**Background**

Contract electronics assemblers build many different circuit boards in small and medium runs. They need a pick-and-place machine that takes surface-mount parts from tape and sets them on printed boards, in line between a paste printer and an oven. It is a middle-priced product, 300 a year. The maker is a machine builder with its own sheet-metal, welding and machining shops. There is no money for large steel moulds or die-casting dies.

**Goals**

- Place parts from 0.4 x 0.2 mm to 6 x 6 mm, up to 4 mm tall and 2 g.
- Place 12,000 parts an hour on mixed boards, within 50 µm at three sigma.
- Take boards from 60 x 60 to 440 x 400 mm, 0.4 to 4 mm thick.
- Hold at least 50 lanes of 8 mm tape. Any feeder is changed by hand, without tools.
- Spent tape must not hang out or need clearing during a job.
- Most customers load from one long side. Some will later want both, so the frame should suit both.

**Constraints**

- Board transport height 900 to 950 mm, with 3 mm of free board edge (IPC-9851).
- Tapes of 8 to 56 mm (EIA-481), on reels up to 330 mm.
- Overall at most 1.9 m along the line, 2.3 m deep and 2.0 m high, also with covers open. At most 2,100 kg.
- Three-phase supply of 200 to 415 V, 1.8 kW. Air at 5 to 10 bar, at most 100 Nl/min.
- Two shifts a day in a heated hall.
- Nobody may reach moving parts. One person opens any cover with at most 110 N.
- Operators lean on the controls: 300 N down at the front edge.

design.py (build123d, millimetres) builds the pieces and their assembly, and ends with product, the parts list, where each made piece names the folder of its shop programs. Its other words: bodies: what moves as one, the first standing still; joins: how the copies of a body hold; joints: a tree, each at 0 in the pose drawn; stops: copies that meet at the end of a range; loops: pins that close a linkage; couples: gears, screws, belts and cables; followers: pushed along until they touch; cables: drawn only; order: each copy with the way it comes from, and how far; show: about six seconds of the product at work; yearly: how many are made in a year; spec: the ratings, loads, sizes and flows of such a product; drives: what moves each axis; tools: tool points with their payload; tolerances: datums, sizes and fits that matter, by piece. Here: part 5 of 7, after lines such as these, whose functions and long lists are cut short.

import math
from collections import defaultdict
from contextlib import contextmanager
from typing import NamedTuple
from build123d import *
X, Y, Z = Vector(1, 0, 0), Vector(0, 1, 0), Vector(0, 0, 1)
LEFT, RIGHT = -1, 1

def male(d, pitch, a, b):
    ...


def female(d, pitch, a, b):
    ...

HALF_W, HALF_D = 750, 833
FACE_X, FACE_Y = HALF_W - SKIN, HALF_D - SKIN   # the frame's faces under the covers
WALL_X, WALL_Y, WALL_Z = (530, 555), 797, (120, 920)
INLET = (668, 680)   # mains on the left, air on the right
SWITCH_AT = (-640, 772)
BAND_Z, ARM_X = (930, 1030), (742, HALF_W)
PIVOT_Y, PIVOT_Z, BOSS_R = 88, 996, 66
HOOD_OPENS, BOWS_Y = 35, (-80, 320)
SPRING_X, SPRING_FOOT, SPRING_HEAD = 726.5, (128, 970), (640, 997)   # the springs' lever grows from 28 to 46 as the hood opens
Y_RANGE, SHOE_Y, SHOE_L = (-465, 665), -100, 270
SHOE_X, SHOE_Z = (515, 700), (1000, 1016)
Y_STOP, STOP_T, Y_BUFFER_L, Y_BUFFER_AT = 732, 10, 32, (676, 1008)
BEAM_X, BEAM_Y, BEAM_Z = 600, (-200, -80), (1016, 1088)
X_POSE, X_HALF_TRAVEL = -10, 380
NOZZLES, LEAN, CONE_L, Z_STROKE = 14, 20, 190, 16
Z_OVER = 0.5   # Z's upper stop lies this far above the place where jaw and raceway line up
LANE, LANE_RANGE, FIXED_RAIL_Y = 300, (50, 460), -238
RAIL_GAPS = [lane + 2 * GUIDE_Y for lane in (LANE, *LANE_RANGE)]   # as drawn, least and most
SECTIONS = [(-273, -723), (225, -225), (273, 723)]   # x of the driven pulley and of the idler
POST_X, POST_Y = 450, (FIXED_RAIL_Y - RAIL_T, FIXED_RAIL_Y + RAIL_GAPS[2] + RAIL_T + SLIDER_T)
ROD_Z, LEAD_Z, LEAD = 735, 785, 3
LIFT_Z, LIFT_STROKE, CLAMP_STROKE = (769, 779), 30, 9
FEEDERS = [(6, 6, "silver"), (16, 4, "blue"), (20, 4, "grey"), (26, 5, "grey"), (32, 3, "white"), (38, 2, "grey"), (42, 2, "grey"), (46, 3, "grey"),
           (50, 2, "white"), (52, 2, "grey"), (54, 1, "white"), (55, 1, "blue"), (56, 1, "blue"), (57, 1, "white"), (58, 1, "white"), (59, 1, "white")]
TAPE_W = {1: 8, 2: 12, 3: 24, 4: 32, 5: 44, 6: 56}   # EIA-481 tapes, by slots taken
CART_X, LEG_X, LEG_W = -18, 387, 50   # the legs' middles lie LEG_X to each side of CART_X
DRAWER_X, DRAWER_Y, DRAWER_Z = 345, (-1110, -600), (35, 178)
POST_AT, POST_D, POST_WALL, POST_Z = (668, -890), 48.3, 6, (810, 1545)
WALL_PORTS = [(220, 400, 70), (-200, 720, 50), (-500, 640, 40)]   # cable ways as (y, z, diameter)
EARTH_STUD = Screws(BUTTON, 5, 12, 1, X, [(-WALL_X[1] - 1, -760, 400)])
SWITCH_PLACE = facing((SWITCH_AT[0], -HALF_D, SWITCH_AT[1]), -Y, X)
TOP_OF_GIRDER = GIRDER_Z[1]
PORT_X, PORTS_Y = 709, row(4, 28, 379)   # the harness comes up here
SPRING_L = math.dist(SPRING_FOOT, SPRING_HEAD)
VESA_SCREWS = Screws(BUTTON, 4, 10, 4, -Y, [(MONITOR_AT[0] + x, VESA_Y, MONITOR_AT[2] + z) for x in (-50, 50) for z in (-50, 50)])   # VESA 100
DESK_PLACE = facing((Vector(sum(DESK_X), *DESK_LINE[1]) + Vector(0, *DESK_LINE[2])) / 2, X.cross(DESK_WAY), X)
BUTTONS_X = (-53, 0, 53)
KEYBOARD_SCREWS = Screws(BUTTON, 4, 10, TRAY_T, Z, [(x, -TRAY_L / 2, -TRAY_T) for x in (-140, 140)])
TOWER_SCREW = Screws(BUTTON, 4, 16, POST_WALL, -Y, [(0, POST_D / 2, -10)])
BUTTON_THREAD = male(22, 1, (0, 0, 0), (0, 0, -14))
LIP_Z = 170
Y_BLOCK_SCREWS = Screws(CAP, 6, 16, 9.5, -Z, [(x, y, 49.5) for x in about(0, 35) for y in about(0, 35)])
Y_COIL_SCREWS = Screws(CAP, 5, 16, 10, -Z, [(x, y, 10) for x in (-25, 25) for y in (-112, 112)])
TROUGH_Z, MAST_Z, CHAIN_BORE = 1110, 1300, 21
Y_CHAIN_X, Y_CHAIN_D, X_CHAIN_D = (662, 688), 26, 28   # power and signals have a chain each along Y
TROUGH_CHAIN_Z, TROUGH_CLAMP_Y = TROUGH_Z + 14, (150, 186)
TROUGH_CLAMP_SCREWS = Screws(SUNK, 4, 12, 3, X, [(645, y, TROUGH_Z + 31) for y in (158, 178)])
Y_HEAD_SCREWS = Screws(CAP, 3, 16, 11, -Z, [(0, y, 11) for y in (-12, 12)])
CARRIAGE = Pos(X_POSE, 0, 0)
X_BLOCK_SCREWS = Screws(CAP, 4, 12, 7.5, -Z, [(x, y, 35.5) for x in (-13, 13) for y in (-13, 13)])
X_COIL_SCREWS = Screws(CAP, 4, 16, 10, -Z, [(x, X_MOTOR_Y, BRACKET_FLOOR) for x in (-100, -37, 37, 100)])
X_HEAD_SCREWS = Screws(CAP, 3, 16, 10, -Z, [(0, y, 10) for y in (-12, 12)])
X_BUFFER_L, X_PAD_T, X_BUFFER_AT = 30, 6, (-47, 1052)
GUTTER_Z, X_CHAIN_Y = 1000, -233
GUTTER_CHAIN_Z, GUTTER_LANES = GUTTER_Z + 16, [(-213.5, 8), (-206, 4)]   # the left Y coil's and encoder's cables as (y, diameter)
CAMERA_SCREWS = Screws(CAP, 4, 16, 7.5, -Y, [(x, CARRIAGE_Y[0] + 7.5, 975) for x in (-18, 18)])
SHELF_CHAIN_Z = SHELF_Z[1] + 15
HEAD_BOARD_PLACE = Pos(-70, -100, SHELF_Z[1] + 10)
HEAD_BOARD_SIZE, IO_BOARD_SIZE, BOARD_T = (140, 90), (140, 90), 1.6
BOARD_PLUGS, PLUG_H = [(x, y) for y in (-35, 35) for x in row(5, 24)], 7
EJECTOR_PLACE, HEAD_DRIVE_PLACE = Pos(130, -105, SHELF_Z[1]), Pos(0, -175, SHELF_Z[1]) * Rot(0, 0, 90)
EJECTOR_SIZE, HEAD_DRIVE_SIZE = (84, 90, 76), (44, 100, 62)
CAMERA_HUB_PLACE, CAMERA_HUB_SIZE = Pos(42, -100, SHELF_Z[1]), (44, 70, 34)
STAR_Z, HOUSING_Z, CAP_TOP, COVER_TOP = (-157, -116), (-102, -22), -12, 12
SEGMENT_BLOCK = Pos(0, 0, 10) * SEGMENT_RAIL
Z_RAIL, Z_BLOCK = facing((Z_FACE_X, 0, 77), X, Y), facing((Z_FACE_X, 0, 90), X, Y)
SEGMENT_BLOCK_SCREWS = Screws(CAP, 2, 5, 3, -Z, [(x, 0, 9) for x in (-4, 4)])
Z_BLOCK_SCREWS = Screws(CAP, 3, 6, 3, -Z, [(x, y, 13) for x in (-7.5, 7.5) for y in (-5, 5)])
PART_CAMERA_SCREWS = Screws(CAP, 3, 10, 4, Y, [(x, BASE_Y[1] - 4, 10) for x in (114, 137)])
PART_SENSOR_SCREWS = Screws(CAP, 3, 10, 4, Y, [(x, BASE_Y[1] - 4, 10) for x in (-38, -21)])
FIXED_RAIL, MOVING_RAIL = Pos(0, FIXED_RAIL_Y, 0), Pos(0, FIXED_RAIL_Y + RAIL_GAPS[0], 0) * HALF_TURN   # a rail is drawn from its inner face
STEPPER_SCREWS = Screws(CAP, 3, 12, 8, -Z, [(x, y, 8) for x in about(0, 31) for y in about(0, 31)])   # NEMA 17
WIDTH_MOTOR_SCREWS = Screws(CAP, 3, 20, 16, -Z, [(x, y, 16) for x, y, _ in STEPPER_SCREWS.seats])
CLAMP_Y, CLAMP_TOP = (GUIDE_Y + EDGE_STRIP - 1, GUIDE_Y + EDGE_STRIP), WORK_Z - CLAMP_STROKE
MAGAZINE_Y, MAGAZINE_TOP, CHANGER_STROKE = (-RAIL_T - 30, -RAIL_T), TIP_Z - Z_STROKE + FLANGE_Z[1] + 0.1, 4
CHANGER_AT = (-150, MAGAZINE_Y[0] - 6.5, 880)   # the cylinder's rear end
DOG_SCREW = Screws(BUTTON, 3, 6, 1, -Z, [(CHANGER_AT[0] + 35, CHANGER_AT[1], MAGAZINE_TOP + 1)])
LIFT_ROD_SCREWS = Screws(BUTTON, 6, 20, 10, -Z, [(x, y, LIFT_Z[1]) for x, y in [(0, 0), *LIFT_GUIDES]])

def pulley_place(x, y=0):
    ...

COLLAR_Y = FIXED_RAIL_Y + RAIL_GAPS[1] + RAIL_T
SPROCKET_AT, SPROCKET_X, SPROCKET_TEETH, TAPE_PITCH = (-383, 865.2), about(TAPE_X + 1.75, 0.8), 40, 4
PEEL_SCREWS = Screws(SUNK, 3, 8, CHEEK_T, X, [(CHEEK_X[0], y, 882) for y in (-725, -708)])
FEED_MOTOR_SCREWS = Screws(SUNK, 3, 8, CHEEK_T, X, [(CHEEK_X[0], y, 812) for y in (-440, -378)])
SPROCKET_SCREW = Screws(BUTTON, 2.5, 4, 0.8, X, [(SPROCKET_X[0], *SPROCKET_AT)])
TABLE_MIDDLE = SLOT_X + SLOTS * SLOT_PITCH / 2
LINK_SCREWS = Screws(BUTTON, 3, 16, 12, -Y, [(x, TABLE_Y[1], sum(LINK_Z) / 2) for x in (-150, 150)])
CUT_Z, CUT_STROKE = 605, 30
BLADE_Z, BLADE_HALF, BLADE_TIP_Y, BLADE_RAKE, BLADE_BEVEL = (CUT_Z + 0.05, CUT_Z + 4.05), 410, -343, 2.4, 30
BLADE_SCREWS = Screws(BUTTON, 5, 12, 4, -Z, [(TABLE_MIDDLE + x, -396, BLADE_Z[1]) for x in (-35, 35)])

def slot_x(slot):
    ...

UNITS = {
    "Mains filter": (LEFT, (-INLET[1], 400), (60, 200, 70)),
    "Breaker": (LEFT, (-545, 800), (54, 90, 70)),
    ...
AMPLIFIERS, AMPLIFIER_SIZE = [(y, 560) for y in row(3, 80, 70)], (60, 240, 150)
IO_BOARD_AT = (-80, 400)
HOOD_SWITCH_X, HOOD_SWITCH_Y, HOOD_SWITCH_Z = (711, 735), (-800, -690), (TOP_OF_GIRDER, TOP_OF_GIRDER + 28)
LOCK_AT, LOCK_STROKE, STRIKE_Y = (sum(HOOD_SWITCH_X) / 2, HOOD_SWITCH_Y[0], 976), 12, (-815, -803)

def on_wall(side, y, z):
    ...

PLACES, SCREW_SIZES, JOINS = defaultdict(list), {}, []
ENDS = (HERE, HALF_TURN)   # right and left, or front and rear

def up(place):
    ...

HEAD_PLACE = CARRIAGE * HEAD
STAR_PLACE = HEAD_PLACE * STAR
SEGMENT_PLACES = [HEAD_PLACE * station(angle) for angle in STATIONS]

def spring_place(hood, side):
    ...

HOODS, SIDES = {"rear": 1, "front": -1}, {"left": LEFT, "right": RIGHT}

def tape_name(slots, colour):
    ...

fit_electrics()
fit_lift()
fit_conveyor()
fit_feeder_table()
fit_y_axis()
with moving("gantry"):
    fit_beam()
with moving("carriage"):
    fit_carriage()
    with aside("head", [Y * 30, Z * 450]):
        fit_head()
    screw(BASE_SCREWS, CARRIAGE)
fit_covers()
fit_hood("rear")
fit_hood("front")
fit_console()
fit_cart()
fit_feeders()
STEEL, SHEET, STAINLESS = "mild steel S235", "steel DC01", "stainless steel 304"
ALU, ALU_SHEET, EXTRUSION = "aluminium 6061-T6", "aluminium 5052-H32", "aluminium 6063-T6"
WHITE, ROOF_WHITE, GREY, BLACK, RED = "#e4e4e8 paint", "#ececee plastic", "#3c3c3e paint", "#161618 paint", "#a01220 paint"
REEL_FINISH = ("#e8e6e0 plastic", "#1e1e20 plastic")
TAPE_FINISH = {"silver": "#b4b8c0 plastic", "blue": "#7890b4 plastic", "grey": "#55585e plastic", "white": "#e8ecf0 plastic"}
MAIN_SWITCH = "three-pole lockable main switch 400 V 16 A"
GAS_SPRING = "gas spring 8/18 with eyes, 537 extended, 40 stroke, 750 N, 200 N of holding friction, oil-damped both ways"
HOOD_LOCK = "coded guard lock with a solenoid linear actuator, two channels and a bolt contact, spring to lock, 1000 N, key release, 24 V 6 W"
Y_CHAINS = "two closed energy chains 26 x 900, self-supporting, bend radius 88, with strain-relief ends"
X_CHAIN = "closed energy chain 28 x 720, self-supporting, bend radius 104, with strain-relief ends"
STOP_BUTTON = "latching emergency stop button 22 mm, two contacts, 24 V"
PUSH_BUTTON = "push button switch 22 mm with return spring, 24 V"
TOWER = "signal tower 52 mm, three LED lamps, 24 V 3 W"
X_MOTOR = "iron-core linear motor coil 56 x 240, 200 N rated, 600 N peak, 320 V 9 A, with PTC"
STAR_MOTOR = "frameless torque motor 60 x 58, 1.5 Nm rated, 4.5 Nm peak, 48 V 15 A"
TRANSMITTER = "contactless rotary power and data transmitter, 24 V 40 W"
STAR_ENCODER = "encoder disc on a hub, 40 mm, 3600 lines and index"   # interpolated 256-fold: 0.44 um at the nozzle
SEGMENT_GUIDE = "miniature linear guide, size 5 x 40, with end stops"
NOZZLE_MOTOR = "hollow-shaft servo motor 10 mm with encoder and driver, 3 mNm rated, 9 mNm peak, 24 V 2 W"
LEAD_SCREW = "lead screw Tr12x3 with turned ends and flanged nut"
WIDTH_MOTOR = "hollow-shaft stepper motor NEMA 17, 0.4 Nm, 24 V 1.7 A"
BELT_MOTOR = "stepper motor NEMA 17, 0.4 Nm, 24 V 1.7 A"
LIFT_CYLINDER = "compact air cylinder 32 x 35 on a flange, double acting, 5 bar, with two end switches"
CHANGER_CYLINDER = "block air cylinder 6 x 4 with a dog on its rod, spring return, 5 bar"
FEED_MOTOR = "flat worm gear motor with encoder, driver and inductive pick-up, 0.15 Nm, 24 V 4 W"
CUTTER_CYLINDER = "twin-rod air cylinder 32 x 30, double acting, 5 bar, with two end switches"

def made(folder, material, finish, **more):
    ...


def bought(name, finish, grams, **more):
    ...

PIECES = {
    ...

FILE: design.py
    "Switch column": made("switch_column", STEEL, WHITE),
    "Door column": made("door_column", STEEL, WHITE),
    "Column tie": made("column_tie", STEEL, WHITE),
    "Column filler": made("column_filler", STEEL, WHITE),
    "Girder strip": made("girder_strip", STEEL, GREY),
    "Cable tray": made("cable_tray", SHEET, GREY),
    "Earth lug": bought("ring terminal M5 for 2.5 mm2, with toothed face", "zinc steel", 0.5),
    "Hood buffer": bought("self-adhesive rubber strip 6 x 3 x 150", "black rubber", 4, material="rubber"),
    "Switch cover": made("switch_cover", SHEET, WHITE),
    "Console cover": made("console_cover", SHEET, WHITE),
    "Rear left cover": made("rear_left_cover", SHEET, WHITE),
    "Rear right cover": made("rear_right_cover", SHEET, WHITE),
    "Column door": made("column_door", SHEET, WHITE),
    "Side panel": made("side_panel", SHEET, WHITE),
    "Left filler": made("left_filler", SHEET, WHITE),
    "Right filler": made("right_filler", SHEET, WHITE),
    "Left bay floor": made("left_bay_floor", SHEET, GREY),
    "Right bay floor": made("right_bay_floor", SHEET, GREY),
    "Guard bar": made("guard_bar", ALU, "aluminium"),
    "Rear panel": made("rear_panel", SHEET, WHITE),
    "Bay cover": made("bay_cover", SHEET, GREY),
    "Switch recess": made("switch_recess", "ABS", "#dcdde2 plastic"),
    "Main switch": bought(MAIN_SWITCH, "#2b2b2e plastic", 190),
    "Main switch collar": bought(MAIN_SWITCH, "#f0b400 plastic", 15),
    "Main switch knob": bought(MAIN_SWITCH, "#d8300f plastic", 20),
    "Front roof": made("front_roof", "ABS", ROOF_WHITE),
    "Left roof edge": made("left_roof_edge", "ABS", ROOF_WHITE),
    "Right roof edge": made("right_roof_edge", "ABS", ROOF_WHITE),
    "Rear roof": made("rear_roof", "ABS", ROOF_WHITE),
    "Front hood left side": made("front_hood_left_side", ALU_SHEET, WHITE),
    "Front hood right side": made("front_hood_right_side", ALU_SHEET, WHITE),
    "Rear hood left side": made("rear_hood_left_side", ALU_SHEET, WHITE),
    "Rear hood right side": made("rear_hood_right_side", ALU_SHEET, WHITE),
    "Roof bow": made("roof_bow", ALU_SHEET, WHITE),
    "Hood rib": made("hood_rib", ALU_SHEET, WHITE),
    "Hood arm": made("hood_arm", ALU_SHEET, RED),
    "Hood packing": made("hood_packing", ALU_SHEET, RED),
    "Spring boss": made("spring_boss", ALU, RED),
    "Hood band": made("hood_band", EXTRUSION, RED),
    "Front window frame": made("front_window_frame", ALU_SHEET, BLACK),
    "Rear window frame": made("rear_window_frame", ALU_SHEET, BLACK),
    "Front pane": made("front_pane", "PC", "clear"),
    "Rear pane": made("rear_pane", "PC", "clear"),
    "Front window tape": bought("double-sided acrylic foam tape 2 mm, cut to the front window's border", "black rubber", 110, material="foam"),
    "Rear window tape": bought("double-sided acrylic foam tape 2 mm, cut to the rear window's border", "black rubber", 115, material="foam"),
    "Front flange tape": bought("double-sided acrylic foam tape 2 mm, 83 x 852", "black rubber", 100, material="foam"),
    "Rear flange tape": bought("double-sided acrylic foam tape 2 mm, 83 x 122", "black rubber", 15, material="foam"),
    "Bow tape": bought("double-sided acrylic foam tape 2 mm, 4 x 1330", "black rubber", 8, material="foam"),
    "Slot strip": made("slot_strip", ALU, "#4a4850 paint", inside="white paint"),
    "Pivot block": made("pivot_block", ALU, "aluminium"),
    "Pivot cap": made("pivot_cap", ALU, "aluminium"),
    "Pivot bush": bought("flanged polymer plain bearing 20 x 22 x 11", "dark grey plastic", 3, material="acetal (POM)"),
    "Gas spring tube": bought(GAS_SPRING, "black paint", 260),
    "Gas spring rod": bought(GAS_SPRING, "chrome", 110),
    "Long spring pin": bought("shoulder screw 10 x 10, M8 x 16", "blackened steel", 20, threads=male(8, 1.25, (0, 0, 0), (0, 0, -16))),
    "Short spring pin": bought("shoulder screw 10 x 10, M8 x 13", "blackened steel", 19, threads=male(8, 1.25, (0, 0, 0), (0, 0, -13))),
    "Clamp pin": bought("shoulder screw 5 x 1.3, M4", "blackened steel", 3, threads=male(4, 0.7, (0, 0, 0), (0, 0, -7))),
    "Left post bracket": made("left_post_bracket", STEEL, WHITE),
    "Right post bracket": made("right_post_bracket", STEEL, WHITE),
    "Console post": made("console_post", STEEL, WHITE),
    "Post cap": made("post_cap", STEEL, WHITE),
    "Post grommet": bought("rubber cable grommet for an 18 mm hole", "black rubber", 2, material="rubber"),
    "Column grommet": bought("rubber cable grommet for a 22 mm hole", "black rubber", 3, material="rubber"),
    "Large wall grommet": bought("rubber sleeve grommet for a 50 mm hole", "black rubber", 9, material="rubber"),
    "Tray grommet": bought("rubber sleeve grommet for a 70 mm hole", "black rubber", 13, material="rubber"),
    "Small wall grommet": bought("rubber sleeve grommet for a 40 mm hole", "black rubber", 7, material="rubber"),
    "Girder grommet": bought("rubber sleeve grommet for a 21 mm hole", "black rubber", 5, material="rubber"),
    "Head grommet": bought("rubber cable grommet for a 12 mm hole", "black rubber", 1, material="rubber"),
    "Monitor plate": made("monitor_plate", STEEL, WHITE),
    "Monitor": bought("17 inch touch monitor 24 V 30 W, VESA 100", "#c9c8c8 plastic", 4600, threads=VESA_SCREWS.threads),
    "Monitor screen": bought("17 inch touch monitor 24 V 30 W, VESA 100", "#eef5e8 plastic", 400),
    "Desk back": made("desk_back", STEEL, WHITE),
    "Desk cheek": made("desk_cheek", STEEL, WHITE),
    "Desk top": made("desk_top", SHEET, WHITE),
    "Keyboard tray": made("keyboard_tray", SHEET, "#b9babd paint"),
    "Keyboard": bought("compact USB keyboard with touch pad, 5 V", "#e4e1d8 plastic", 650, threads=KEYBOARD_SCREWS.threads),
    "Stop button base": bought(STOP_BUTTON, "#f2c800 plastic", 45, threads=BUTTON_THREAD),
    "Push button base": bought(PUSH_BUTTON, "black plastic", 25, threads=BUTTON_THREAD),
    "Stop mushroom": bought(STOP_BUTTON, "#e0261a plastic", 15),
    "Start key": bought(PUSH_BUTTON, "#d8d8de plastic", 4),
    "Halt key": bought(PUSH_BUTTON, "#202022 plastic", 4),
    "Button nut": bought("panel nut M22 x 1", "black plastic", 3, threads=female(22, 1, (0, 0, 0), (0, 0, 6))),
    "Tower base": bought(TOWER, "#d9d9d6 plastic", 150, threads=TOWER_SCREW.threads),
    "Green lamp": bought(TOWER, "#18d860 plastic", 45),
    "Amber lamp": bought(TOWER, "#f09a10 plastic", 45),
    "Red lamp": bought(TOWER, "#d01818 plastic", 45),
    "Tower cap": bought(TOWER, "#d9d9d6 plastic", 12),
    "Left cart leg": made("left_cart_leg", STEEL, WHITE),
    "Right cart leg": made("right_cart_leg", STEEL, WHITE),
    "Leg cap": made("leg_cap", STEEL, WHITE),
    "Dock plate": made("dock_plate", STEEL, WHITE),
    "Cart tie": made("cart_tie", STEEL, WHITE),
    "Small reel bar": made("small_reel_bar", STEEL, WHITE),
    "Castor": bought("low fixed castor, 24 mm roller, 60 kg", "zinc steel", 90),
    "Left bin side": made("left_bin_side", SHEET, BLACK),
    "Right bin side": made("right_bin_side", SHEET, BLACK),
    "Bin front": made("bin_front", SHEET, "#e6e3e2 paint"),
    "Bin rear": made("bin_rear", SHEET, "#b4b0ac paint"),
    "Bin comb": made("bin_comb", SHEET, BLACK),
    "Reel roller": made("reel_roller", ALU, "aluminium"),
    "Reel divider": made("reel_divider", ALU_SHEET, "black anodised aluminium"),
    "Left drawer runner": made("left_drawer_runner", "HDPE", "black plastic"),
    "Right drawer runner": made("right_drawer_runner", "HDPE", "black plastic"),
    "Drawer tray": made("drawer_tray", SHEET, BLACK),
    "Drawer front": made("drawer_front", SHEET, BLACK),
    "Drawer trim": made("drawer_trim", SHEET, BLACK),
    "Drawer rivet": {"bought": "RIVET 4x4.5"},
    "Drawer pull": bought("recessed clip-in pull with finger lip, 110 x 38", "black plastic", 27),
    "Y rail": bought("profile rail, size 25 x 1450", "steel", 4650),
    "Y block": bought("ball runner block with wipers, size 25", "steel", 510, threads=Y_BLOCK_SCREWS.threads),
    "Y magnets": bought("linear motor magnet plate 80 x 456, stainless clad", "stainless steel", 3300),
    "X magnets": bought("linear motor magnet plate 50 x 516, stainless clad", "stainless steel", 1500),
    "Y coil": bought("iron-core linear motor coil 80 x 244, 420 N rated, 900 N peak, 320 V 9 A, with PTC", "#6f7270 plastic", 2600, threads=Y_COIL_SCREWS.threads),
    "Y scale": bought("self-adhesive absolute steel tape scale, 1200 long", "brass", 15),
    "X scale": bought("self-adhesive absolute steel tape scale, 860 long", "brass", 11),
    "Y read head": bought("absolute optical linear encoder read head 0.5 um, BiSS-C on RS-422, 5 V, 39 high", "black plastic", 60, threads=Y_HEAD_SCREWS.threads),
    "X read head": bought("absolute optical linear encoder read head 0.5 um, BiSS-C on RS-422, 5 V, 49 high", "black plastic", 70, threads=X_HEAD_SCREWS.threads),
    "Front stop": made("front_stop", STEEL, "zinc steel"),
    "Rear stop": made("rear_stop", STEEL, "zinc steel"),
    "Y buffer": bought("TPE profile damper 38 x 32, M8, 65 J in 15 of stroke", "black rubber", 40, threads=male(8, 1.25, (0, 0, 0), (0, 0, -STOP_T))),
    "X buffer": bought("TPE profile damper 32 x 30, M6, 50 J in 14 of stroke", "black rubber", 25, threads=male(6, 1, (0, 0, 0), (0, 0, -10))),
    "Left shoe": made("left_shoe", ALU, "black anodised aluminium"),
    "Right shoe": made("right_shoe", ALU, "black anodised aluminium"),
    "Left end box": made("left_end_box", ALU, "#6c6e68 paint"),
    "Right end box": made("right_end_box", ALU, "#6c6e68 paint"),
    "Junction box": bought("sensor junction box, 4 x M12", "black plastic", 180),
    "Cable mast": made("cable_mast", ALU_SHEET, "#8b8d86 paint"),
    "Mast clamp": bought("moving end of " + Y_CHAINS, "black plastic", 240),
    "Trough clamp": bought("fixed end of " + Y_CHAINS, "black plastic", 260, threads=TROUGH_CLAMP_SCREWS.threads),
    "Cable trough": made("cable_trough", STEEL, "zinc steel"),
    "Beam": made("beam", ALU, "black anodised aluminium"),
    "X rail": bought("profile rail, size 15 x 1000", "steel", 1450),
    "X block": bought("ball runner block with wipers, size 15", "steel", 180, threads=X_BLOCK_SCREWS.threads),
    "Buffer lug": made("buffer_lug", ALU, "aluminium"),
    "Buffer pad": made("buffer_pad", ALU, "aluminium"),
    "Cable gutter": made("cable_gutter", ALU_SHEET, "#5a5c55 paint"),
    "Gutter clamp": bought("fixed end of a " + X_CHAIN, "black plastic", 150),
    "Gutter cover": made("gutter_cover", ALU_SHEET, "#5a5c55 paint"),
    "Carriage plate": made("carriage_plate", ALU, "black anodised aluminium"),
    "Coil bracket": made("coil_bracket", ALU, "#55574f paint"),
    "X coil": bought(X_MOTOR, "#84887f plastic", 1650, threads=X_COIL_SCREWS.threads),
    "X coil air duct": bought(X_MOTOR, "black plastic", 25),
    "Board camera": bought("GigE Vision camera with lens, ring light and trigger input, 24 V 4 W", "black anodised aluminium", 260, threads=CAMERA_SCREWS.threads),
    "Board shelf": made("board_shelf", ALU_SHEET, "black anodised aluminium"),
    "Shelf clamp": bought("moving end of a " + X_CHAIN, "black plastic", 120),
    "Shelf post": bought("hexagon spacer M4 x 25, male and female", "zinc steel", 7, threads=male(4, 0.7, (0, 0, 0), (0, 0, -8)) + female(4, 0.7, (0, 0, 25), (0, 0, 16))),
    "Board spacer": bought("hexagon spacer M3 x 10, male and female", "brass", 2, threads=male(3, 0.5, (0, 0, 0), (0, 0, -6)) + female(3, 0.5, (0, 0, 10), (0, 0, 3))),
    "Head board": made("head_board", "FR4", "green"),
    "IO board": made("io_board", "FR4", "green"),
    "Vacuum valve block": bought("valve block for vacuum ejectors: 3 bar regulator, 90 Nl/min, two 3/2 valves, pressure switch, 24 V 3 W", "#1c1c1e plastic", 420),
    "Head drive": bought("two-axis servo drive 48 V, 5 A rated, 15 A peak, CANopen, two 5 V encoder ports with 256-fold interpolation", "#1c1c1e plastic", 260),
    "Camera hub": bought("three-port gigabit Ethernet switch, 24 V 2 W", "#1c1c1e plastic", 110),
    "Head base": made("head_base", ALU, "aluminium"),
    "Dowel": {"bought": "ISO2338 6x16"},
    "Small dowel": {"bought": "ISO2338 5x16"},
    "Rail pin": {"bought": "ISO2338 2x4"},
    "Star housing": made("star_housing", ALU, "black anodised aluminium"),
    "Star stator": bought(STAR_MOTOR, "copper", 500),
    "Star rotor": bought(STAR_MOTOR, "steel", 270),
    "Transmitter stator": bought(TRANSMITTER, "dark grey plastic", 25),
    "Transmitter rotor": bought(TRANSMITTER, "dark grey plastic", 30),
    "Shaft nut": bought("self-locking bearing nut M15 x 1", "steel", 10, threads=female(15, 1, (0, 0, CAP_TOP + 6), (0, 0, CAP_TOP + 11))),
    "Star shaft": made("star_shaft", "steel C45", "steel"),
    "Bearing cap": made("bearing_cap", ALU, "aluminium"),
    "Encoder disc": bought(STAR_ENCODER, "stainless steel", 12),
    "Encoder head": bought("optical encoder module, sine and cosine 1 Vpp with index, 5 V", "black plastic", 4),
    "Encoder cover": made("encoder_cover", ALU, "aluminium"),
    "Rotary union": bought("rotary union for air to 6 bar, with floating seal for an 8 mm bore, M10 x 1, push-in 6 mm", "nickel", 25, threads=male(10, 1, (0, 0, COVER_TOP), (0, 0, COVER_TOP - 6))),
    "Head skirt": made("head_skirt", ALU, "black anodised aluminium"),
    "Raceway": made("raceway", "tool steel O1", "steel"),
    "Star": made("star", "aluminium 7075-T6", "aluminium"),
    "Valve disc": made("valve_disc", ALU, "aluminium"),
    "Segment valve": bought("micro ejector with blow-off valve, 6 Nl/min at 3 bar, -0.8 bar, 7 mm, M3 with sealing coat, 24 V 0.3 W", "nickel", 2, threads=male(3, 0.5, (0, 0, 0), (0, 0, -4))),
    "Disc seal": bought("O-ring 44.5 x 1.5 NBR", "black rubber", 0.3, material="rubber"),
    "Lead seal": bought("silicone wire seal 2.5 x 3.7 x 2", "#c8502a rubber", 0.02, material="rubber"),
    "Segment board": made("segment_board", "FR4", "green"),
    "Board washer": bought("nylon washer 3.2 x 7 x 0.5", "white plastic", 0.02, material="PA6"),
    "Segment rail": bought(SEGMENT_GUIDE, "steel", 5),
    "Segment block": bought(SEGMENT_GUIDE, "steel", 4, threads=SEGMENT_BLOCK_SCREWS.threads),
    "Segment carrier": made("segment_carrier", ALU, "black anodised aluminium"),
    "Follower shim": bought("bearing spacer 3 x 4.3 x 0.3", "steel", 0.02),
    "Follower": {"bought": "BEARING 683"},
    "Nozzle motor": bought(NOZZLE_MOTOR, "steel", 9),
    "Nozzle sleeve": bought(NOZZLE_MOTOR, "steel", 3),
    "Nozzle": bought("vacuum nozzle 3.2 mm for parts to 6 x 6, with clip socket, 3 N", "#303032 plastic", 0.4),
    "Chip nozzle": bought("vacuum nozzle 0.6 mm with ceramic tip and clip socket, 3 N", "#303032 plastic", 0.4),
    "Z plate": made("z_plate", ALU, "black anodised aluminium"),
    "Z rail": bought("miniature profile rail, size 9 x 70", "steel", 26),
    "Z block": bought("miniature runner block, size 9", "steel", 16, threads=Z_BLOCK_SCREWS.threads),
    "Z mover": made("z_mover", ALU, "aluminium"),
    "Lower jaw": made("lower_jaw", "alloy steel 42CrMo4", "blackened steel"),
    "Upper jaw": made("upper_jaw", "alloy steel 42CrMo4", "blackened steel"),
    "Z magnets": bought("miniature linear motor magnet strip 26 x 56", "nickel", 42),
    "Z coil": bought("miniature linear motor coil, 9 N rated, 30 N peak, 48 V, 6 W loss at rated force", "copper", 22),
    "Z encoder": bought("miniature optical linear encoder 1 um with index, RS-422, 5 V", "black plastic", 5),
    "Z scale": bought("self-adhesive steel tape scale, 42 long", "brass", 0.4),
    "Retract cylinder": bought("cartridge air cylinder 4 x 16, spring out, M6", "nickel", 8, threads=male(6, 1, (0, 0, 0), (0, 0, 5.5))),
    "Part camera": bought("GigE Vision component camera with mirror, LED flash and trigger input, 24 V 5 W", "#9a9c9e paint", 190, threads=PART_CAMERA_SCREWS.threads),
    "Part sensor": bought("laser fork sensor for part presence, 39 mm gap, 24 V", "#9a9c9e paint", 50, threads=PART_SENSOR_SCREWS.threads),
    "Conveyor post": made("conveyor_post", ALU, "aluminium"),
    "Width home sensor": bought("inductive proximity switch 6.5 mm, 24 V", "stainless steel", 8),
    "Guide rod": made("guide_rod", "hardened shaft steel", "steel"),
    "Lead screw": bought(LEAD_SCREW, "steel", 470),
    "Lead nut": bought(LEAD_SCREW, "bronze", 95),
    "Lead bearing outer": {"bought": "BEARING 608"},
    "Lead bearing inner": {"bought": "BEARING 608"},
    "Idler bearing outer": {"bought": "BEARING 625"},
    "Idler bearing inner": {"bought": "BEARING 625"},
    "Lower star bearing outer": {"bought": "BEARING 6804"},
    "Lower star bearing inner": {"bought": "BEARING 6804"},
    "Upper star bearing outer": {"bought": "BEARING 6802"},
    "Upper star bearing inner": {"bought": "BEARING 6802"},
    "Ball bush": bought("linear ball bush LM20UU", "steel", 100),
    "Slider": made("slider", ALU, "aluminium"),
    "Stop collar": bought("set collar DIN 705 A20", "zinc steel", 52, threads=female(6, 1, (0, COLLAR_Y - 7, ROD_Z + 16), (0, COLLAR_Y - 7, ROD_Z + 9))),
    "Width pulley": bought("timing pulley GT2, 40 teeth, 8 mm bore", "aluminium", 22, threads=female(4, 0.7, (0, -290, LEAD_Z + 10), (0, -290, LEAD_Z + 3))),
    "Width belt": bought("timing belt GT2, 1880 x 9", "black rubber", 25, material="rubber"),
    "Edge belt": bought("elastic antistatic flat belt 1000 x 3 x 1, fitted at 2.5% stretch", "#1f9a6c plastic", 4, material="TPU"),
    "Belt guard": made("belt_guard", SHEET, GREY),
    "Belt guard back": made("belt_guard_back", SHEET, GREY),
    "Width motor": bought(WIDTH_MOTOR, "black paint", 340, threads=WIDTH_MOTOR_SCREWS.threads),
    "Belt motor": bought(BELT_MOTOR, "black paint", 330, threads=STEPPER_SCREWS.threads),
    "Width motor rotor": bought(WIDTH_MOTOR, "steel", 18),
    "Belt motor shaft": bought(BELT_MOTOR, "steel", 9),
    "Conveyor rail": made("conveyor_rail", ALU, "aluminium"),
    "Edge guide": made("edge_guide", ALU, "aluminium"),
    "Drive pulley": made("drive_pulley", ALU, "aluminium"),
    "Idler pulley": made("idler_pulley", ALU, "aluminium"),
    "Clamp lip": made("clamp_lip", STAINLESS, "stainless steel"),
    "Clamp blade": made("clamp_blade", STAINLESS, "stainless steel"),
    "Board sensor": bought("reflective light barrier, 24 V", "black plastic", 12),
    "Nozzle magazine": made("nozzle_magazine", ALU, "black anodised aluminium"),
    "Lock plate": made("lock_plate", STAINLESS, "stainless steel"),
    "Changer cylinder": bought(CHANGER_CYLINDER, "aluminium", 18),
    "Changer rod": bought(CHANGER_CYLINDER, "steel", 9, threads=DOG_SCREW.threads),
    "Reject bin": made("reject_bin", SHEET, "#c23a2a paint"),
    "Upward camera": bought("upward part camera with conical LED light, 24 V 8 W", "black anodised aluminium", 600),
    "Lift table": made("lift_table", STEEL, "blackened steel"),
    "Lift rod": made("lift_rod", "hardened shaft steel", "steel"),
    "Lift bush": bought("flanged linear ball bush LMH16UU", "steel", 110),
    "Lift cylinder": bought(LIFT_CYLINDER, "aluminium", 480),
    "Lift piston": bought(LIFT_CYLINDER, "steel", 100, threads=LIFT_ROD_SCREWS.threads[:1]),
    "Support pin": bought("board support pin on a pot magnet", "steel", 45),
    "Feeder table": made("feeder_table", ALU, "aluminium"),
    "Table lug": made("table_lug", STEEL, "zinc steel"),
    "Stop bar": made("stop_bar", ALU, "aluminium"),
    "Latch comb": made("latch_comb", "stainless spring steel 301", "stainless steel", flexible=True),
    "Latch bar": made("latch_bar", ALU, "aluminium"),
    "Guide comb": made("guide_comb", "acetal (POM)", "black plastic"),
    "Feeder link": bought("inductive power and data rail, 30 slots, 24 V 40 W", "#2a2a2c plastic", 420, threads=LINK_SCREWS.threads),
    "Tape duct": made("tape_duct", SHEET, GREY),
    "Feeder cheek": made("feeder_cheek", ALU_SHEET, "black anodised aluminium"),
    "Feeder nose 1": made("feeder_nose_1", "ABS", "#2e2e30 plastic"),
    "Feeder nose 2": made("feeder_nose_2", "ABS", "#2e2e30 plastic"),
    "Feeder nose 3": made("feeder_nose_3", "ABS", "#2e2e30 plastic"),
    "Feeder nose 4": made("feeder_nose_4", "ABS", "#2e2e30 plastic"),
    "Feeder nose 5": made("feeder_nose_5", "ABS", "#2e2e30 plastic"),
    "Feeder nose 6": made("feeder_nose_6", "ABS", "#2e2e30 plastic"),
    "Tape track 1": made("tape_track_1", ALU, "aluminium"),
    "Tape track 2": made("tape_track_2", ALU, "aluminium"),
    "Tape track 3": made("tape_track_3", ALU, "aluminium"),
    "Tape track 4": made("tape_track_4", ALU, "aluminium"),
    "Tape track 5": made("tape_track_5", ALU, "aluminium"),
    "Tape track 6": made("tape_track_6", ALU, "aluminium"),
    "Tape cover 1": made("tape_cover_1", STAINLESS, "stainless steel"),
    "Tape cover 2": made("tape_cover_2", STAINLESS, "stainless steel"),
    "Tape cover 3": made("tape_cover_3", STAINLESS, "stainless steel"),
    "Tape cover 4": made("tape_cover_4", STAINLESS, "stainless steel"),
    "Tape cover 5": made("tape_cover_5", STAINLESS, "stainless steel"),
    "Tape cover 6": made("tape_cover_6", STAINLESS, "stainless steel"),
    "Peel drive 1": bought(f"cased pinch rollers with gear drive for {TAPE_W[1]} mm cover film, 24 V 1 W", "#3a3a3c plastic", 12 + 6 * 1, threads=PEEL_SCREWS.threads),
    "Peel drive 2": bought(f"cased pinch rollers with gear drive for {TAPE_W[2]} mm cover film, 24 V 1 W", "#3a3a3c plastic", 12 + 6 * 2, threads=PEEL_SCREWS.threads),
    "Peel drive 3": bought(f"cased pinch rollers with gear drive for {TAPE_W[3]} mm cover film, 24 V 1 W", "#3a3a3c plastic", 12 + 6 * 3, threads=PEEL_SCREWS.threads),
    "Peel drive 4": bought(f"cased pinch rollers with gear drive for {TAPE_W[4]} mm cover film, 24 V 1 W", "#3a3a3c plastic", 12 + 6 * 4, threads=PEEL_SCREWS.threads),
    "Peel drive 5": bought(f"cased pinch rollers with gear drive for {TAPE_W[5]} mm cover film, 24 V 1 W", "#3a3a3c plastic", 12 + 6 * 5, threads=PEEL_SCREWS.threads),
    "Peel drive 6": bought(f"cased pinch rollers with gear drive for {TAPE_W[6]} mm cover film, 24 V 1 W", "#3a3a3c plastic", 12 + 6 * 6, threads=PEEL_SCREWS.threads),
    "Tape mouth 1": made("tape_mouth_1", STAINLESS, "stainless steel"),
    "Tape mouth 2": made("tape_mouth_2", STAINLESS, "stainless steel"),
    "Tape mouth 3": made("tape_mouth_3", STAINLESS, "stainless steel"),
    "Tape mouth 4": made("tape_mouth_4", STAINLESS, "stainless steel"),
    "Tape mouth 5": made("tape_mouth_5", STAINLESS, "stainless steel"),
    "Tape mouth 6": made("tape_mouth_6", STAINLESS, "stainless steel"),
    "Feeder lamp": bought("status LED 24 V with lens", "#8cf020 plastic", 1),
    "Feed motor": bought(FEED_MOTOR, "zinc steel", 55, threads=FEED_MOTOR_SCREWS.threads),
    "Feeder pin": bought("bullet-nose locating pin 5 g6 x 10, hardened, press-fit shank", "steel", 2),
    "Feed motor output": bought(FEED_MOTOR, "steel", 4, threads=SPROCKET_SCREW.threads),
    "Sprocket": made("sprocket", STAINLESS, "stainless steel"),
    "Reel 1": bought(f"330 mm component reel for {TAPE_W[1]} mm tape", REEL_FINISH[1 > 3], 150 + 25 * 1, material="PS", prop=True),
    "Reel 2": bought(f"330 mm component reel for {TAPE_W[2]} mm tape", REEL_FINISH[2 > 3], 150 + 25 * 2, material="PS", prop=True),
    "Reel 3": bought(f"330 mm component reel for {TAPE_W[3]} mm tape", REEL_FINISH[3 > 3], 150 + 25 * 3, material="PS", prop=True),
    "Reel 4": bought(f"330 mm component reel for {TAPE_W[4]} mm tape", REEL_FINISH[4 > 3], 150 + 25 * 4, material="PS", prop=True),
    "Reel 5": bought(f"330 mm component reel for {TAPE_W[5]} mm tape", REEL_FINISH[5 > 3], 150 + 25 * 5, material="PS", prop=True),
    "Reel 6": bought(f"330 mm component reel for {TAPE_W[6]} mm tape", REEL_FINISH[6 > 3], 150 + 25 * 6, material="PS", prop=True),
    **{tape_name(slots, colour): bought(f"carrier tape {TAPE_W[slots]} mm with components", TAPE_FINISH[colour], 12 * TAPE_W[slots], material="PS", prop=True) for _, slots, colour in FEEDERS},
    "Cutter anvil": made("cutter_anvil", "wear steel 450 HB", "steel"),
    "Anvil washer": {"bought": "ISO7089 M6"},
    "Cutter blade": made("cutter_blade", "tool steel O1", "steel"),
    "Blade guide": made("blade_guide", ALU, "black anodised aluminium"),
    "Cutter fence": made("cutter_fence", STEEL, GREY),
    "Left cutter guard": made("left_cutter_guard", SHEET, "#46423e paint"),
    "Right cutter guard": made("right_cutter_guard", SHEET, "#46423e paint"),
    "Cutter cover": made("cutter_cover", SHEET, "#46423e paint"),
    "Cutter cylinder": bought(CUTTER_CYLINDER, "aluminium", 900),
    "Cutter slide": bought(CUTTER_CYLINDER, "steel", 520, threads=BLADE_SCREWS.threads),
    "Waste chute": made("waste_chute", SHEET, "#7c7874 paint"),
    "Chute lid": made("chute_lid", SHEET, "#46423e paint"),
    "Lid spacer": bought("hexagon spacer M5 x 45, male and female", "zinc steel", 20, threads=male(5, 0.8, (0, 0, 0), (0, 0, -8)) + female(5, 0.8, (0, 0, 45), (0, 0, 36))),
    "Mains filter": bought("three-phase mains filter 400 V 10 A, with earth stud", "zinc steel", 1100),
    "Breaker": bought("three-pole circuit breaker D6, 400 V", "light grey plastic", 380),
    "Drive contactor": bought("safety contactor 400 V 12 A, coil 24 V", "dark grey plastic", 450),
    "Safety relay": bought("two-channel safety relay 24 V with quick-stop output, outputs delayed 0.3 s, standstill monitor and two guard-lock outputs", "#e8c010 plastic", 320),
    "Logic supply": bought("power supply 230 V to 24 V 20 A, fused", "aluminium", 1300),
    "Head supply": bought("power supply 230 V to 48 V 10 A, 20 A for 3 s, fused", "aluminium", 1300),
    "Fuse block": bought("electronic circuit breaker 24 V, six channels fused at 1 to 8 A", "light grey plastic", 200),
    "DC link supply": bought("DC link supply 3 x 230 V to 320 V 25 A peak, fused, with brake resistor", "dark grey paint", 4200),
    "Transformer": bought("enclosed three-phase transformer 2.5 kVA, 200 to 415 V in, 230 V out, thermal cut-out", "#5c6a78 paint", 31000),
    "Computer": bought("fanless industrial PC with two GigE camera ports, 24 V 60 W", "black paint", 6500),
    "Motion controller": bought("motion controller with CANopen, EtherCAT and eight inputs, 24 V 10 W", "dark grey paint", 900),
    "Stepper driver": bought("eight-axis stepper driver with home inputs, 24 V, 2 A a phase", "black paint", 800),
    "Valve terminal": bought("valve terminal, four 5/2 valves, 24 V 1 W each", "#3a78b8 plastic", 650),
    "Air unit": bought("filter regulator with 24 V dump valve and pressure switch, 10 bar", "#b8bcc0 paint", 1400),
    "Servo amplifier": bought("servo amplifier 320 V, 6 A rated, 12 A peak, safe stop 1, dynamic brake, 5 V BiSS-C encoder port", "dark grey paint", 2100),
    "Fan": bought("fan 120 x 38 with finger guards, 24 V 6 W", "black plastic", 280),
    "Inlet gland": bought("cable gland M20 x 1.5 with clamp", "dark grey plastic", 12, threads=male(20, 1.5, (0, 0, 0), (0, 0, -10))),
    "Hood switch": bought(HOOD_LOCK, "#c8281e plastic", 210),
    "Lock bolt": bought(HOOD_LOCK, "steel", 18),
    "Hood magnet": bought("coded actuator with bolt socket for a guard lock", "#c8281e plastic", 35),
    "Park switch": bought("inductive safety proximity switch, two channels, factor 1, 4 mm on all metals, 24 V", "#e8c010 plastic", 40),
    **{name: {"bought": size} for name, size in SCREW_SIZES.items()},
}


def joint(name, kind, on, moves, at, axis, limits=None, **more):
    return {"name": name, "type": kind, "on": on, "moves": moves, "at": list(Vector(at)), "axis": list(Vector(axis)), **({"range": list(limits)} if limits else {}), **more}


def stop(name, at, *between):
    return {"joint": name, "at": at, "between": list(between)}


def drive(name, by, rated, peak, speed, **more):
    return {"joint": name, "by": by, "rated": rated, "peak": peak, "speed": speed, **more}


X_RANGE = (-X_HALF_TRAVEL - X_POSE, X_HALF_TRAVEL - X_POSE)
WIDTH_RANGE = [lane - LANE for lane in LANE_RANGE]
JOINTS = [
    joint("y", "slide", "frame", "gantry", (0, SHOE_Y, SHOE_Z[0]), Y, Y_RANGE),
    joint("x", "slide", "gantry", "carriage", (X_POSE, BEAM_Y[1], X_BUFFER_AT[1]), X, X_RANGE),
    joint("star", "hinge", "carriage", "star", STAR_PLACE.position, up(STAR_PLACE)),
    joint("z", "slide", "carriage", "z mover", (HEAD_PLACE * Z_BLOCK).position, -Z, (-Z_OVER, Z_STROKE)),
    joint("width", "slide", "frame", "moving rail", (0, FIXED_RAIL_Y + RAIL_GAPS[0], ROD_Z), Y, WIDTH_RANGE),
    joint("left lead screw", "hinge", "frame", "left lead screw", (-POST_X, 0, LEAD_Z), Y),
    joint("right lead screw", "hinge", "frame", "right lead screw", (POST_X, 0, LEAD_Z), Y),
    joint("lift", "slide", "frame", "lift table", (0, 0, LIFT_Z[0]), Z, (0, LIFT_STROKE)),
    joint("changer", "slide", "frame", "lock plate", (FIXED_RAIL * Pos(CHANGER_AT)).position, X, (0, CHANGER_STROKE)),
    joint("cutter", "slide", "frame", "blade", (TABLE_MIDDLE, BLADE_TIP_Y, CUT_Z), Y, (0, CUT_STROKE)),
    joint("drawer", "slide", "frame", "drawer", (CART_X, DRAWER_Y[0], LIP_Z), -Y, (0, 400), comes_out=True),
    joint("main switch", "hinge", "frame", "main switch", SWITCH_PLACE.position, Y, (-90, 0), holds_by=["Main switch-1", "Main switch knob-1"]),
]
STOPS = [
    stop("y", Y_RANGE[0], "Right shoe-1", "Y buffer-1"), stop("y", Y_RANGE[1], "Right shoe-1", "Y buffer-2"),
    stop("x", X_RANGE[0], "Buffer pad-1", "X buffer-1"), stop("x", X_RANGE[1], "Buffer pad-2", "X buffer-2"),
    stop("z", -Z_OVER, "Z mover-1", "Z plate-1"), stop("z", Z_STROKE, "Z mover-1", "Z plate-1"),
    stop("width", WIDTH_RANGE[0], "Ball bush-1", "Stop collar-1"), stop("width", WIDTH_RANGE[1], "Slider-1", "Conveyor post-3"),
    stop("drawer", 0, "Drawer front-1", "Left drawer runner-1"),
]
COUPLES = [
    {"follows": "left lead screw", "drive": "width", "ratio": -360 / LEAD, "between": ["Lead screw-1", "Lead nut-1"], "unit": True},
    {"follows": "right lead screw", "drive": "left lead screw", "between": ["Width pulley-2", "Width pulley-1"], "belt": "Width belt-1"},
]
# From 2 m/s and 2.5 m/s the amplifiers stop Y in 58 mm and X in 80 mm; the buffers take the full 105 J and 47 J
DRIVES = [
    drive("y", ["Y magnets-3", "Y coil-1"], 840, 1800, 2000),   # both coils together, one under each shoe
    drive("x", ["X magnets-1", "X coil-1"], 200, 600, 2500),
    drive("star", ["Star stator-1", "Star rotor-1"], 1.5, 4.5, 1500),
    drive("z", ["Z magnets-1", "Z coil-1"], 18, 60, 1200),   # both coils together
    drive("width", ["Width motor-1", "Width motor rotor-1"], 250, 300, 25),
    drive("lift", ["Lift cylinder-1", "Lift piston-1"], 400, 400, 150),   # 200 N are left to clamp the board
    drive("changer", ["Changer cylinder-1", "Changer rod-1"], 10, 10, 100),
    drive("cutter", ["Cutter cylinder-1", "Cutter slide-1"], 800, 800, 200),
]
FOLLOWERS, LOOPS = [], []

for k, place in enumerate(SEGMENT_PLACES, 1):
    JOINTS += [joint(f"segment {k}", "slide", "star", f"segment {k}", (place * SEGMENT_BLOCK).position, -up(place), (-Z_OVER, Z_STROKE)),
               joint(f"nozzle {k}", "hinge", f"segment {k}", f"nozzle {k}", place.position, up(place))]
    FOLLOWERS.append({"joint": f"segment {k}", "between": [f"Follower-{k}", "Lower jaw-1", "Raceway-1", "Raceway-2"], "toward": 1})   # the upper jaw drives it, not its weight
    DRIVES.append(drive(f"nozzle {k}", [f"Nozzle motor-{k}", f"Nozzle sleeve-{k}"], 0.003, 0.009, 3600))

for r, (name, rail, body) in enumerate((("fixed rail", FIXED_RAIL, "frame"), ("moving rail", MOVING_RAIL, "moving rail"))):
    JOINTS.append(joint(f"{name} clamp", "slide", body, f"{name} clamp", (rail * Pos(0, CLAMP_Y[0], CLAMP_TOP)).position, Z, (0, CLAMP_STROKE)))
    FOLLOWERS.append({"joint": f"{name} clamp", "between": [f"Clamp blade-{r + 1}", "Lift table-1"], "toward": -1})
    for k, pulleys in enumerate(SECTIONS, 1):
        driven, idler, n = f"{name} drive {k}", f"{name} idler {k}", r * len(SECTIONS) + k
        JOINTS += [joint(wheel, "hinge", body, wheel, (rail * pulley_place(x)).position, Y) for wheel, x in zip((driven, idler), pulleys)]
        COUPLES.append({"follows": idler, "drive": driven, "between": [f"Idler pulley-{n}", f"Drive pulley-{n}"], "belt": f"Edge belt-{n}"})
        DRIVES.append(drive(driven, [f"Belt motor-{n}", f"Belt motor shaft-{n}"], 0.3, 0.4, 1430))

for k, (slot, _, _) in enumerate(FEEDERS, 1):
    JOINTS.append(joint(f"feed {k}", "hinge", "frame", f"sprocket {k}", (slot_x(slot) + SPROCKET_X[0], *SPROCKET_AT), -X))
    DRIVES.append(drive(f"feed {k}", [f"Feed motor-{k}", f"Feed motor output-{k}"], 0.15, 0.3, 360))

SPRING_OPEN = (Pos(0, PIVOT_Y, PIVOT_Z) * Rot(HOOD_OPENS, 0, 0) * Pos(0, SPRING_HEAD[0] - PIVOT_Y, SPRING_HEAD[1] - PIVOT_Z)).position - Vector(0, *SPRING_FOOT)
# A hood's travel ends at its gas springs' full length. Its bolt is drawn only at standstill; the front roof's tail dips behind the conveyor,
# so the front bolt's coil is fed through the park switch as well. With the power off, the rear hood is freed by its key and the gantry pushed to the front.
# The front roof's tail also swings through the way of the rear arms, so each bolt's coil is fed through the other lock's bolt contact: one hood opens at a time.
for h, (name, hood) in enumerate(HOODS.items()):
    lock, n = f"{name} lock", 1 + (hood > 0)
    JOINTS.append(joint(lock, "slide", "frame", lock, (-hood * LOCK_AT[0], -hood * LOCK_AT[1], LOCK_AT[2]), Y * -hood, (0, LOCK_STROKE)))
    DRIVES.append(drive(lock, [f"Hood switch-{n}", f"Lock bolt-{n}"], 8, 8, 100))
    JOINTS.append(joint(f"{name} hood", "hinge", "frame", f"{name} hood", (0, hood * PIVOT_Y, PIVOT_Z), X * hood, (0, HOOD_OPENS), after={lock: LOCK_STROKE},
                        holds_by=[f"Gas spring tube-{2 * h + 1}", f"Gas spring rod-{2 * h + 1}"]))
    STOPS.append(stop(f"{name} hood", 0, f"Hood band-{h + 1}", f"Hood buffer-{2 * h + 1}"))
    for hand, side in SIDES.items():
        spring, place = f"{name} {hand} spring", spring_place(hood, side)
        JOINTS += [joint(f"{spring} swing", "hinge", "frame", f"{spring} rod", place.position, X * hood, (0, 45)),
                   joint(f"{spring} stroke", "slide", f"{spring} rod", f"{spring} tube", place.position, up(place), (0, math.ceil(SPRING_OPEN.length - SPRING_L)))]
        LOOPS.append({"between": [f"{spring} tube", f"{name} hood"], "at": [side * SPRING_X, hood * SPRING_HEAD[0], SPRING_HEAD[1]], "axis": [1, 0, 0]})

# Only the mushroom latches; the two keys are held out by the springs in their units
for x, key, base in zip(BUTTONS_X, ("Start key", "Stop mushroom", "Halt key"), ("Push button base-1", "Stop button base-1", "Push button base-2")):
    JOINTS.append(joint(key.lower(), "slide", "frame", key.lower(), (DESK_PLACE * Pos(x, 0, 0)).position, -up(DESK_PLACE), (0, 4 if x == 0 else 2), holds_by=[base, f"{key}-1"]))

POWER, SIGNAL, HOSE, EARTH, FLEX = "black rubber", "#55575a rubber", "#3a8fd0 plastic", "#9ab820 plastic", "#c8862a plastic"
Y_BEND, X_BEND, RAIL_BEND = -233, -135, 182   # where the loops turn, with their length for the whole travel
STRAP_Y, STRAP_BEND = 180, 220   # a hood's earth strap lies in a loop beside the pivot, which pays out as the hood opens
# Each line's place in the Y chains as (chain, across, up), its girder port as (port, along), and its place in the X chain as (across, up)
Y_LINES = {"right coil": (0, -4.5, -3, 0, -4.5), "left coil": (0, 4.5, -3, 0, 4.5), "x coil": (0, 0, 5, 1, -4.5), "hybrid": (1, -4.5, -2, 1, 4.5), "air": (1, 4.5, -2, 2, -4),
           "cameras": (1, 0, 5, 2, 5), "right scale": (1, -5.5, 5, 3, -5), "left scale": (1, 5.5, 5, 3, 0), "x scale": (1, 0, -8, 3, 5)}
X_LINES = {"x coil": (-4.5, -3), "hybrid": (4.5, -3), "air": (0, 5), "cameras": (-6.8, 3.6), "x scale": (6.8, 3.6)}
LOCK_LEAD = [(714, HOOD_SWITCH_Y[1], 974), (714, -670, 974), (PORT_X, -640, 974), (PORT_X, -PORTS_Y[1], 980)]


def cable(d, finish, *way):
    """way: the corners, each run of them after the name of its body. Corners are bent at 3.2 diameters."""
    corners, body = [], "frame"
    for item in way:
        if isinstance(item, str):
            body = item
        else:
            corners.append((body, Vector(item)))
    legs = [b - a for (_, a), (_, b) in zip(corners, corners[1:])]
    through = []
    for k, (body, point) in enumerate(corners):
        before, after = legs[max(k - 1, 0)].normalized(), legs[min(k, len(legs) - 1)].normalized()
        if k and corners[k - 1][0] != body and k < len(legs):
            before = after   # a loose length ends here
        elif k < len(legs) and corners[k + 1][0] != body and k:
            after = before
        reach = 3.2 * d * (after - before).length / (after + before).length
        through += [(body, point - before * reach, before), (body, point + after * reach, after)] if reach > 0.05 else [(body, point, after)]
    return {"d": d, "finish": finish, "through": [[body, [round(v, 2) for v in point], [round(v, 4) for v in way]] for body, point, way in through]}


def plug(unit, k, x, across=0):
    """From the lower (-1), middle or upper plug of a unit on a wall, straight out to the harness at x."""
    side, (y, z), (_, height, depth) = UNITS[unit] if unit in UNITS else (LEFT, AMPLIFIERS[unit], AMPLIFIER_SIZE)
    return [(side * reach, y + across, z + k * height / 3.4) for reach in (WALL_X[1] + depth, x)]


def board_plug(place, k, height):
    return [(place * Pos(*BOARD_PLUGS[k], z)).position for z in (BOARD_T + PLUG_H, height)]


def io_plug(k, x):
    return board_plug(on_wall(RIGHT, *IO_BOARD_AT) * Pos(0, 0, 10), k, x - WALL_X[1] - 10)


def laid(start, *moves):
    """Goes on from a list of corners. A move gives the new x, y and z, with None for those that stay."""
    corners = [tuple(corner) for corner in start]
    for move in moves:
        corners.append(tuple(old if new is None else new for old, new in zip(corners[-1], move)))
    return corners


def linked(start, end, *moves):
    """Lays a cable from one plug to another; the last leg runs in y or z."""
    corners = laid(start, *moves)
    return corners + [corner for corner in end[::-1] if (Vector(corner) - Vector(corners[-1])).length > 0.01]


def carried(place, corners):
    return [(place * Pos(corner)).position for corner in corners]


def x_(x):
    return x, None, None


def y_(y):
    return None, y, None


def z_(z):
    return None, None, z


def through_port(port, across, up_by):
    """The corner outside a wall's cable way."""
    return None, WALL_PORTS[port][0] + across, WALL_PORTS[port][1] + up_by


def behind_mast(line):
    chain, across, up_by, _, _ = Y_LINES[line]
    return Y_CHAIN_X[chain] + across, 62 + 8 * list(Y_LINES).index(line), MAST_Z - up_by


def y_loop(line):
    """Up through the girder, and through a Y chain to the mast."""
    _, _, up_by, port, along = Y_LINES[line]
    (x, _, high), y, low = behind_mast(line), PORTS_Y[port] + along, TROUGH_CHAIN_Z + up_by
    return [(PORT_X, y, 560), (PORT_X, y, low), (x, TROUGH_CLAMP_Y[1] + 40, low), (x, Y_BEND, low), "gantry", (x, Y_BEND, high), behind_mast(line)]


def to_gutter(line, y, z):
    """From the mast over the beam's end into the gutter."""
    _, start, high = behind_mast(line)
    return [(590, start, high), (590, y, high - 60), (590, y, z + 24), (480, y, z + 24), (380, y, z)]


def x_loop(line):
    """Along the gutter, and through the X chain to the shelf."""
    y, up_by = X_CHAIN_Y + X_LINES[line][0], X_LINES[line][1]
    return [*y_loop(line), *to_gutter(line, y, GUTTER_CHAIN_Z + up_by), (X_BEND, y, GUTTER_CHAIN_Z + up_by), "carriage", (X_BEND, y, SHELF_CHAIN_Z - up_by)]


def shelf_end(line, x):
    return [(X_POSE + x, X_CHAIN_Y + X_LINES[line][0], SHELF_CHAIN_Z - X_LINES[line][1])]


def to_amplifier(k):
    """An encoder's cable, from its amplifier across the machine."""
    return laid(plug(k, -1, 726, 10), z_(412), y_(212 + 6 * k), x_(676 + 6 * k), y_(400 + 6 * k))


def unit_plug(place, size, k, z, across=0):
    """Down onto a plug of a unit on the carriage's shelf."""
    top = (CARRIAGE * place * Pos(across, k * size[1] / 3.4, size[2])).position
    return [tuple(top), (top.X, top.Y, z)]


def head_plug(k, z):
    return board_plug(CARRIAGE * HEAD_BOARD_PLACE, k, z - HEAD_BOARD_PLACE.position.Z)


def drive_plug(k, z, across=0):
    return unit_plug(HEAD_DRIVE_PLACE, HEAD_DRIVE_SIZE, k, z, across)


def hub_plug(k, z, across=0):
    return unit_plug(CAMERA_HUB_PLACE, CAMERA_HUB_SIZE, k, z, across)


def up_the_post(across, up_by, z):
    x, y = POST_AT[0] + across, POST_AT[1] + up_by
    return [(x, -770, POST_Z[0] + 18 + up_by), (x, y, POST_Z[0] + 18 + up_by), (x, y, z)]


def to_button(x, across, up_by):
    """Up the post, and into the back of a button."""
    z = 1075 + up_by
    return up_the_post(across, up_by, z) + [(POST_AT[0] + across, -922, z)] + carried(DESK_PLACE, [(x, 0, -50), (x, 0, -34)])


def to_conveyor(k, up_by):
    return laid(io_plug(k, 600), (None, -218, 480), through_port(1, -18, up_by), x_(510), (None, FIXED_RAIL_Y + 12, 760))


# Supply rails
#   3 x 400 V, 6 A: inlet, filter, main switch, breaker, transformer
#   3 x 230 V, 6 A: transformer to the logic supply, and through the drive contactor to the DC link and the head supply
#   320 V, 25 A peak: DC link to the amplifiers of the right Y, left Y and X coils (12 A each), by three motor cables in the power chain
#   48 V, 10 A (20 A peak): head supply to the head drive (star and Z, 15 A peak), by the hybrid cable in the Y and X chains
#   24 V, 20 A: logic supply to the fuse block, whose six channels feed
#     8 A: safety relay, and through it the guard locks, the stepper driver (six belt motors, width motor) and the air unit's dump valve
#     6 A: computer, and through it monitor, upward camera and motion controller; 4 A: feeder links; 2 A: IO board; 1 A: fan
#     3 A: by the hybrid cable the head board, and from it camera hub, cameras, valves and, through the transmitter, the segment board with its motors and valves
#   5 V: each amplifier feeds its own read head (right Y, left Y, X), and the head drive the star's and Z's encoders
#   feeders: 24 V and CAN by induction from the links to each feed motor, whose board works its lamp and peel drive
#   5 bar air: air unit, valve terminal (lift, cutter, nozzle changer), and by a hose in both chains the head's valve block and the retract cylinder
#   3 bar air: valve block, rotary union, star shaft, valve disc and each segment's ejector, which sucks or blows through hose, nozzle motor and nozzle
#   earth: stud on the left wall; straps to both hoods and side panels, and a core in each motor cable
# Inputs and outputs
#   safety relay: stop button, both guard locks and the park switch in. It has the amplifiers brake at peak force, and 0.3 s later drops the drive contactor,
#     their torque, the steppers and the air (stop category 1); without power they short their coils. It draws a lock's bolt only at standstill, and only while the other hood is shut and locked
#   amplifiers: the absolute read heads of both Y sides and of X, on RS-422 pairs in cables of their own; no axis needs homing, and the limits are the controller's
#   head drive: star and Z encoders, each with its index. Stepper driver: the width's home sensor
#   motion controller: the end switches of lift and cutter in; CAN to the feeder links, the IO board, the stepper driver and the head
#   IO board: three board sensors, the pressure switch and two keys in; three valves and the signal tower out
#   head board: part sensor and pressure switch in; two valves and the cameras' triggers out
#   computer: the pictures of board camera and part camera, by Ethernet through the camera hub and both chains, and those of the upward camera
CABLES = [
    cable(11, POWER, *linked([(-700, HALF_D, 6), (-INLET[0], -INLET[1], 6)], plug("Mains filter", -1, INLET[0]))),
    cable(3, EARTH, *laid(plug("Mains filter", 0, 650), y_(EARTH_STUD.seats[0][1]), x_(EARTH_STUD.seats[0][0] - 2.75))),
    *[cable(3, EARTH, *carried(end, laid([(WALL_X[1], 200, 140)], x_(650), y_(270), x_(FACE_X)))) for end in ENDS],
    *[cable(3, EARTH, *laid([(-PORT_X, STRAP_Y * hood, TOP_OF_GIRDER)], z_(975), y_(STRAP_BEND * hood)), f"{name} hood", *laid([(-PORT_X, STRAP_BEND * hood, 1003)], y_(STRAP_Y * hood), x_(-ARM_X[0])))
      for name, hood in HOODS.items()],
    # mains
    cable(9, POWER, *laid(plug("Mains filter", 1, 655), z_(SWITCH_AT[1]), y_(-748))),
    cable(9, POWER, *linked([(-628, -748, SWITCH_AT[1]), (-628, -715, SWITCH_AT[1])], plug("Breaker", -1, 660), z_(700), y_(-650), (-660, -545, None))),
    cable(9, POWER, *linked(plug("Breaker", 1, 700), plug("Transformer", 1, 744, -40), z_(720), (-670, -350, None), y_(350), (-744, 415, 640))),
    cable(9, POWER, *linked(plug("Transformer", 1, 744, 40), plug("Drive contactor", -1, 680), z_(660), (-650, 350, 720), y_(-380), (-680, -470, 690))),
    cable(9, POWER, *linked(plug("Drive contactor", 1, 720), plug("DC link supply", 1, 738), z_(705), (-685, -350, None), y_(-270), (-738, -110, 700))),
    cable(7, POWER, *linked(plug("Transformer", -1, 740, -40), plug("Logic supply", -1, 720, -8), z_(200), (-670, 325, 215), (-670, 280, 250), y_(-340), (-720, -538, 270))),
    cable(7, POWER, *linked(plug("Drive contactor", 1, 705, -7), plug("Head supply", -1, 715), z_(540), (-715, -420, 480))),
    cable(7, POWER, *linked(plug("Logic supply", 0, 705, 8), plug("Fuse block", 1, 705, 8))),
    # 24 V and the bus join the hybrid cable at the head supply's terminals
    cable(6, POWER, *linked(plug("Fuse block", 0, 725, 12), plug("Head supply", 0, 725), y_(-420))),
    cable(4, SIGNAL, *linked(plug(0, -1, 725, -9), plug("Head supply", 1, 700, 10), z_(410), (-690, -260, None), y_(-350), (-700, -410, 390))),
    cable(6, POWER, *linked(plug("Fuse block", 0, 738, -10), plug("Safety relay", 0, 738, 4), z_(800))),
    cable(4, SIGNAL, *linked(plug("Safety relay", 0, 690), plug("Drive contactor", 0, 690))),
    *[cable(7, POWER, *linked(plug(a, 1, 732, 9), plug(b, 1, 732, -9))) for a, b in (("DC link supply", 0), (0, 1), (1, 2))],
    *[cable(5, SIGNAL, *linked(plug(a, 0, 725, 9), plug(a + 1, 0, 725, -9))) for a in (0, 1)],
    cable(5, SIGNAL, *linked(plug(2, 0, 725, 9), plug("Motion controller", -1, 660), y_(235), z_(420), x_(660), (None, -100, 500))),
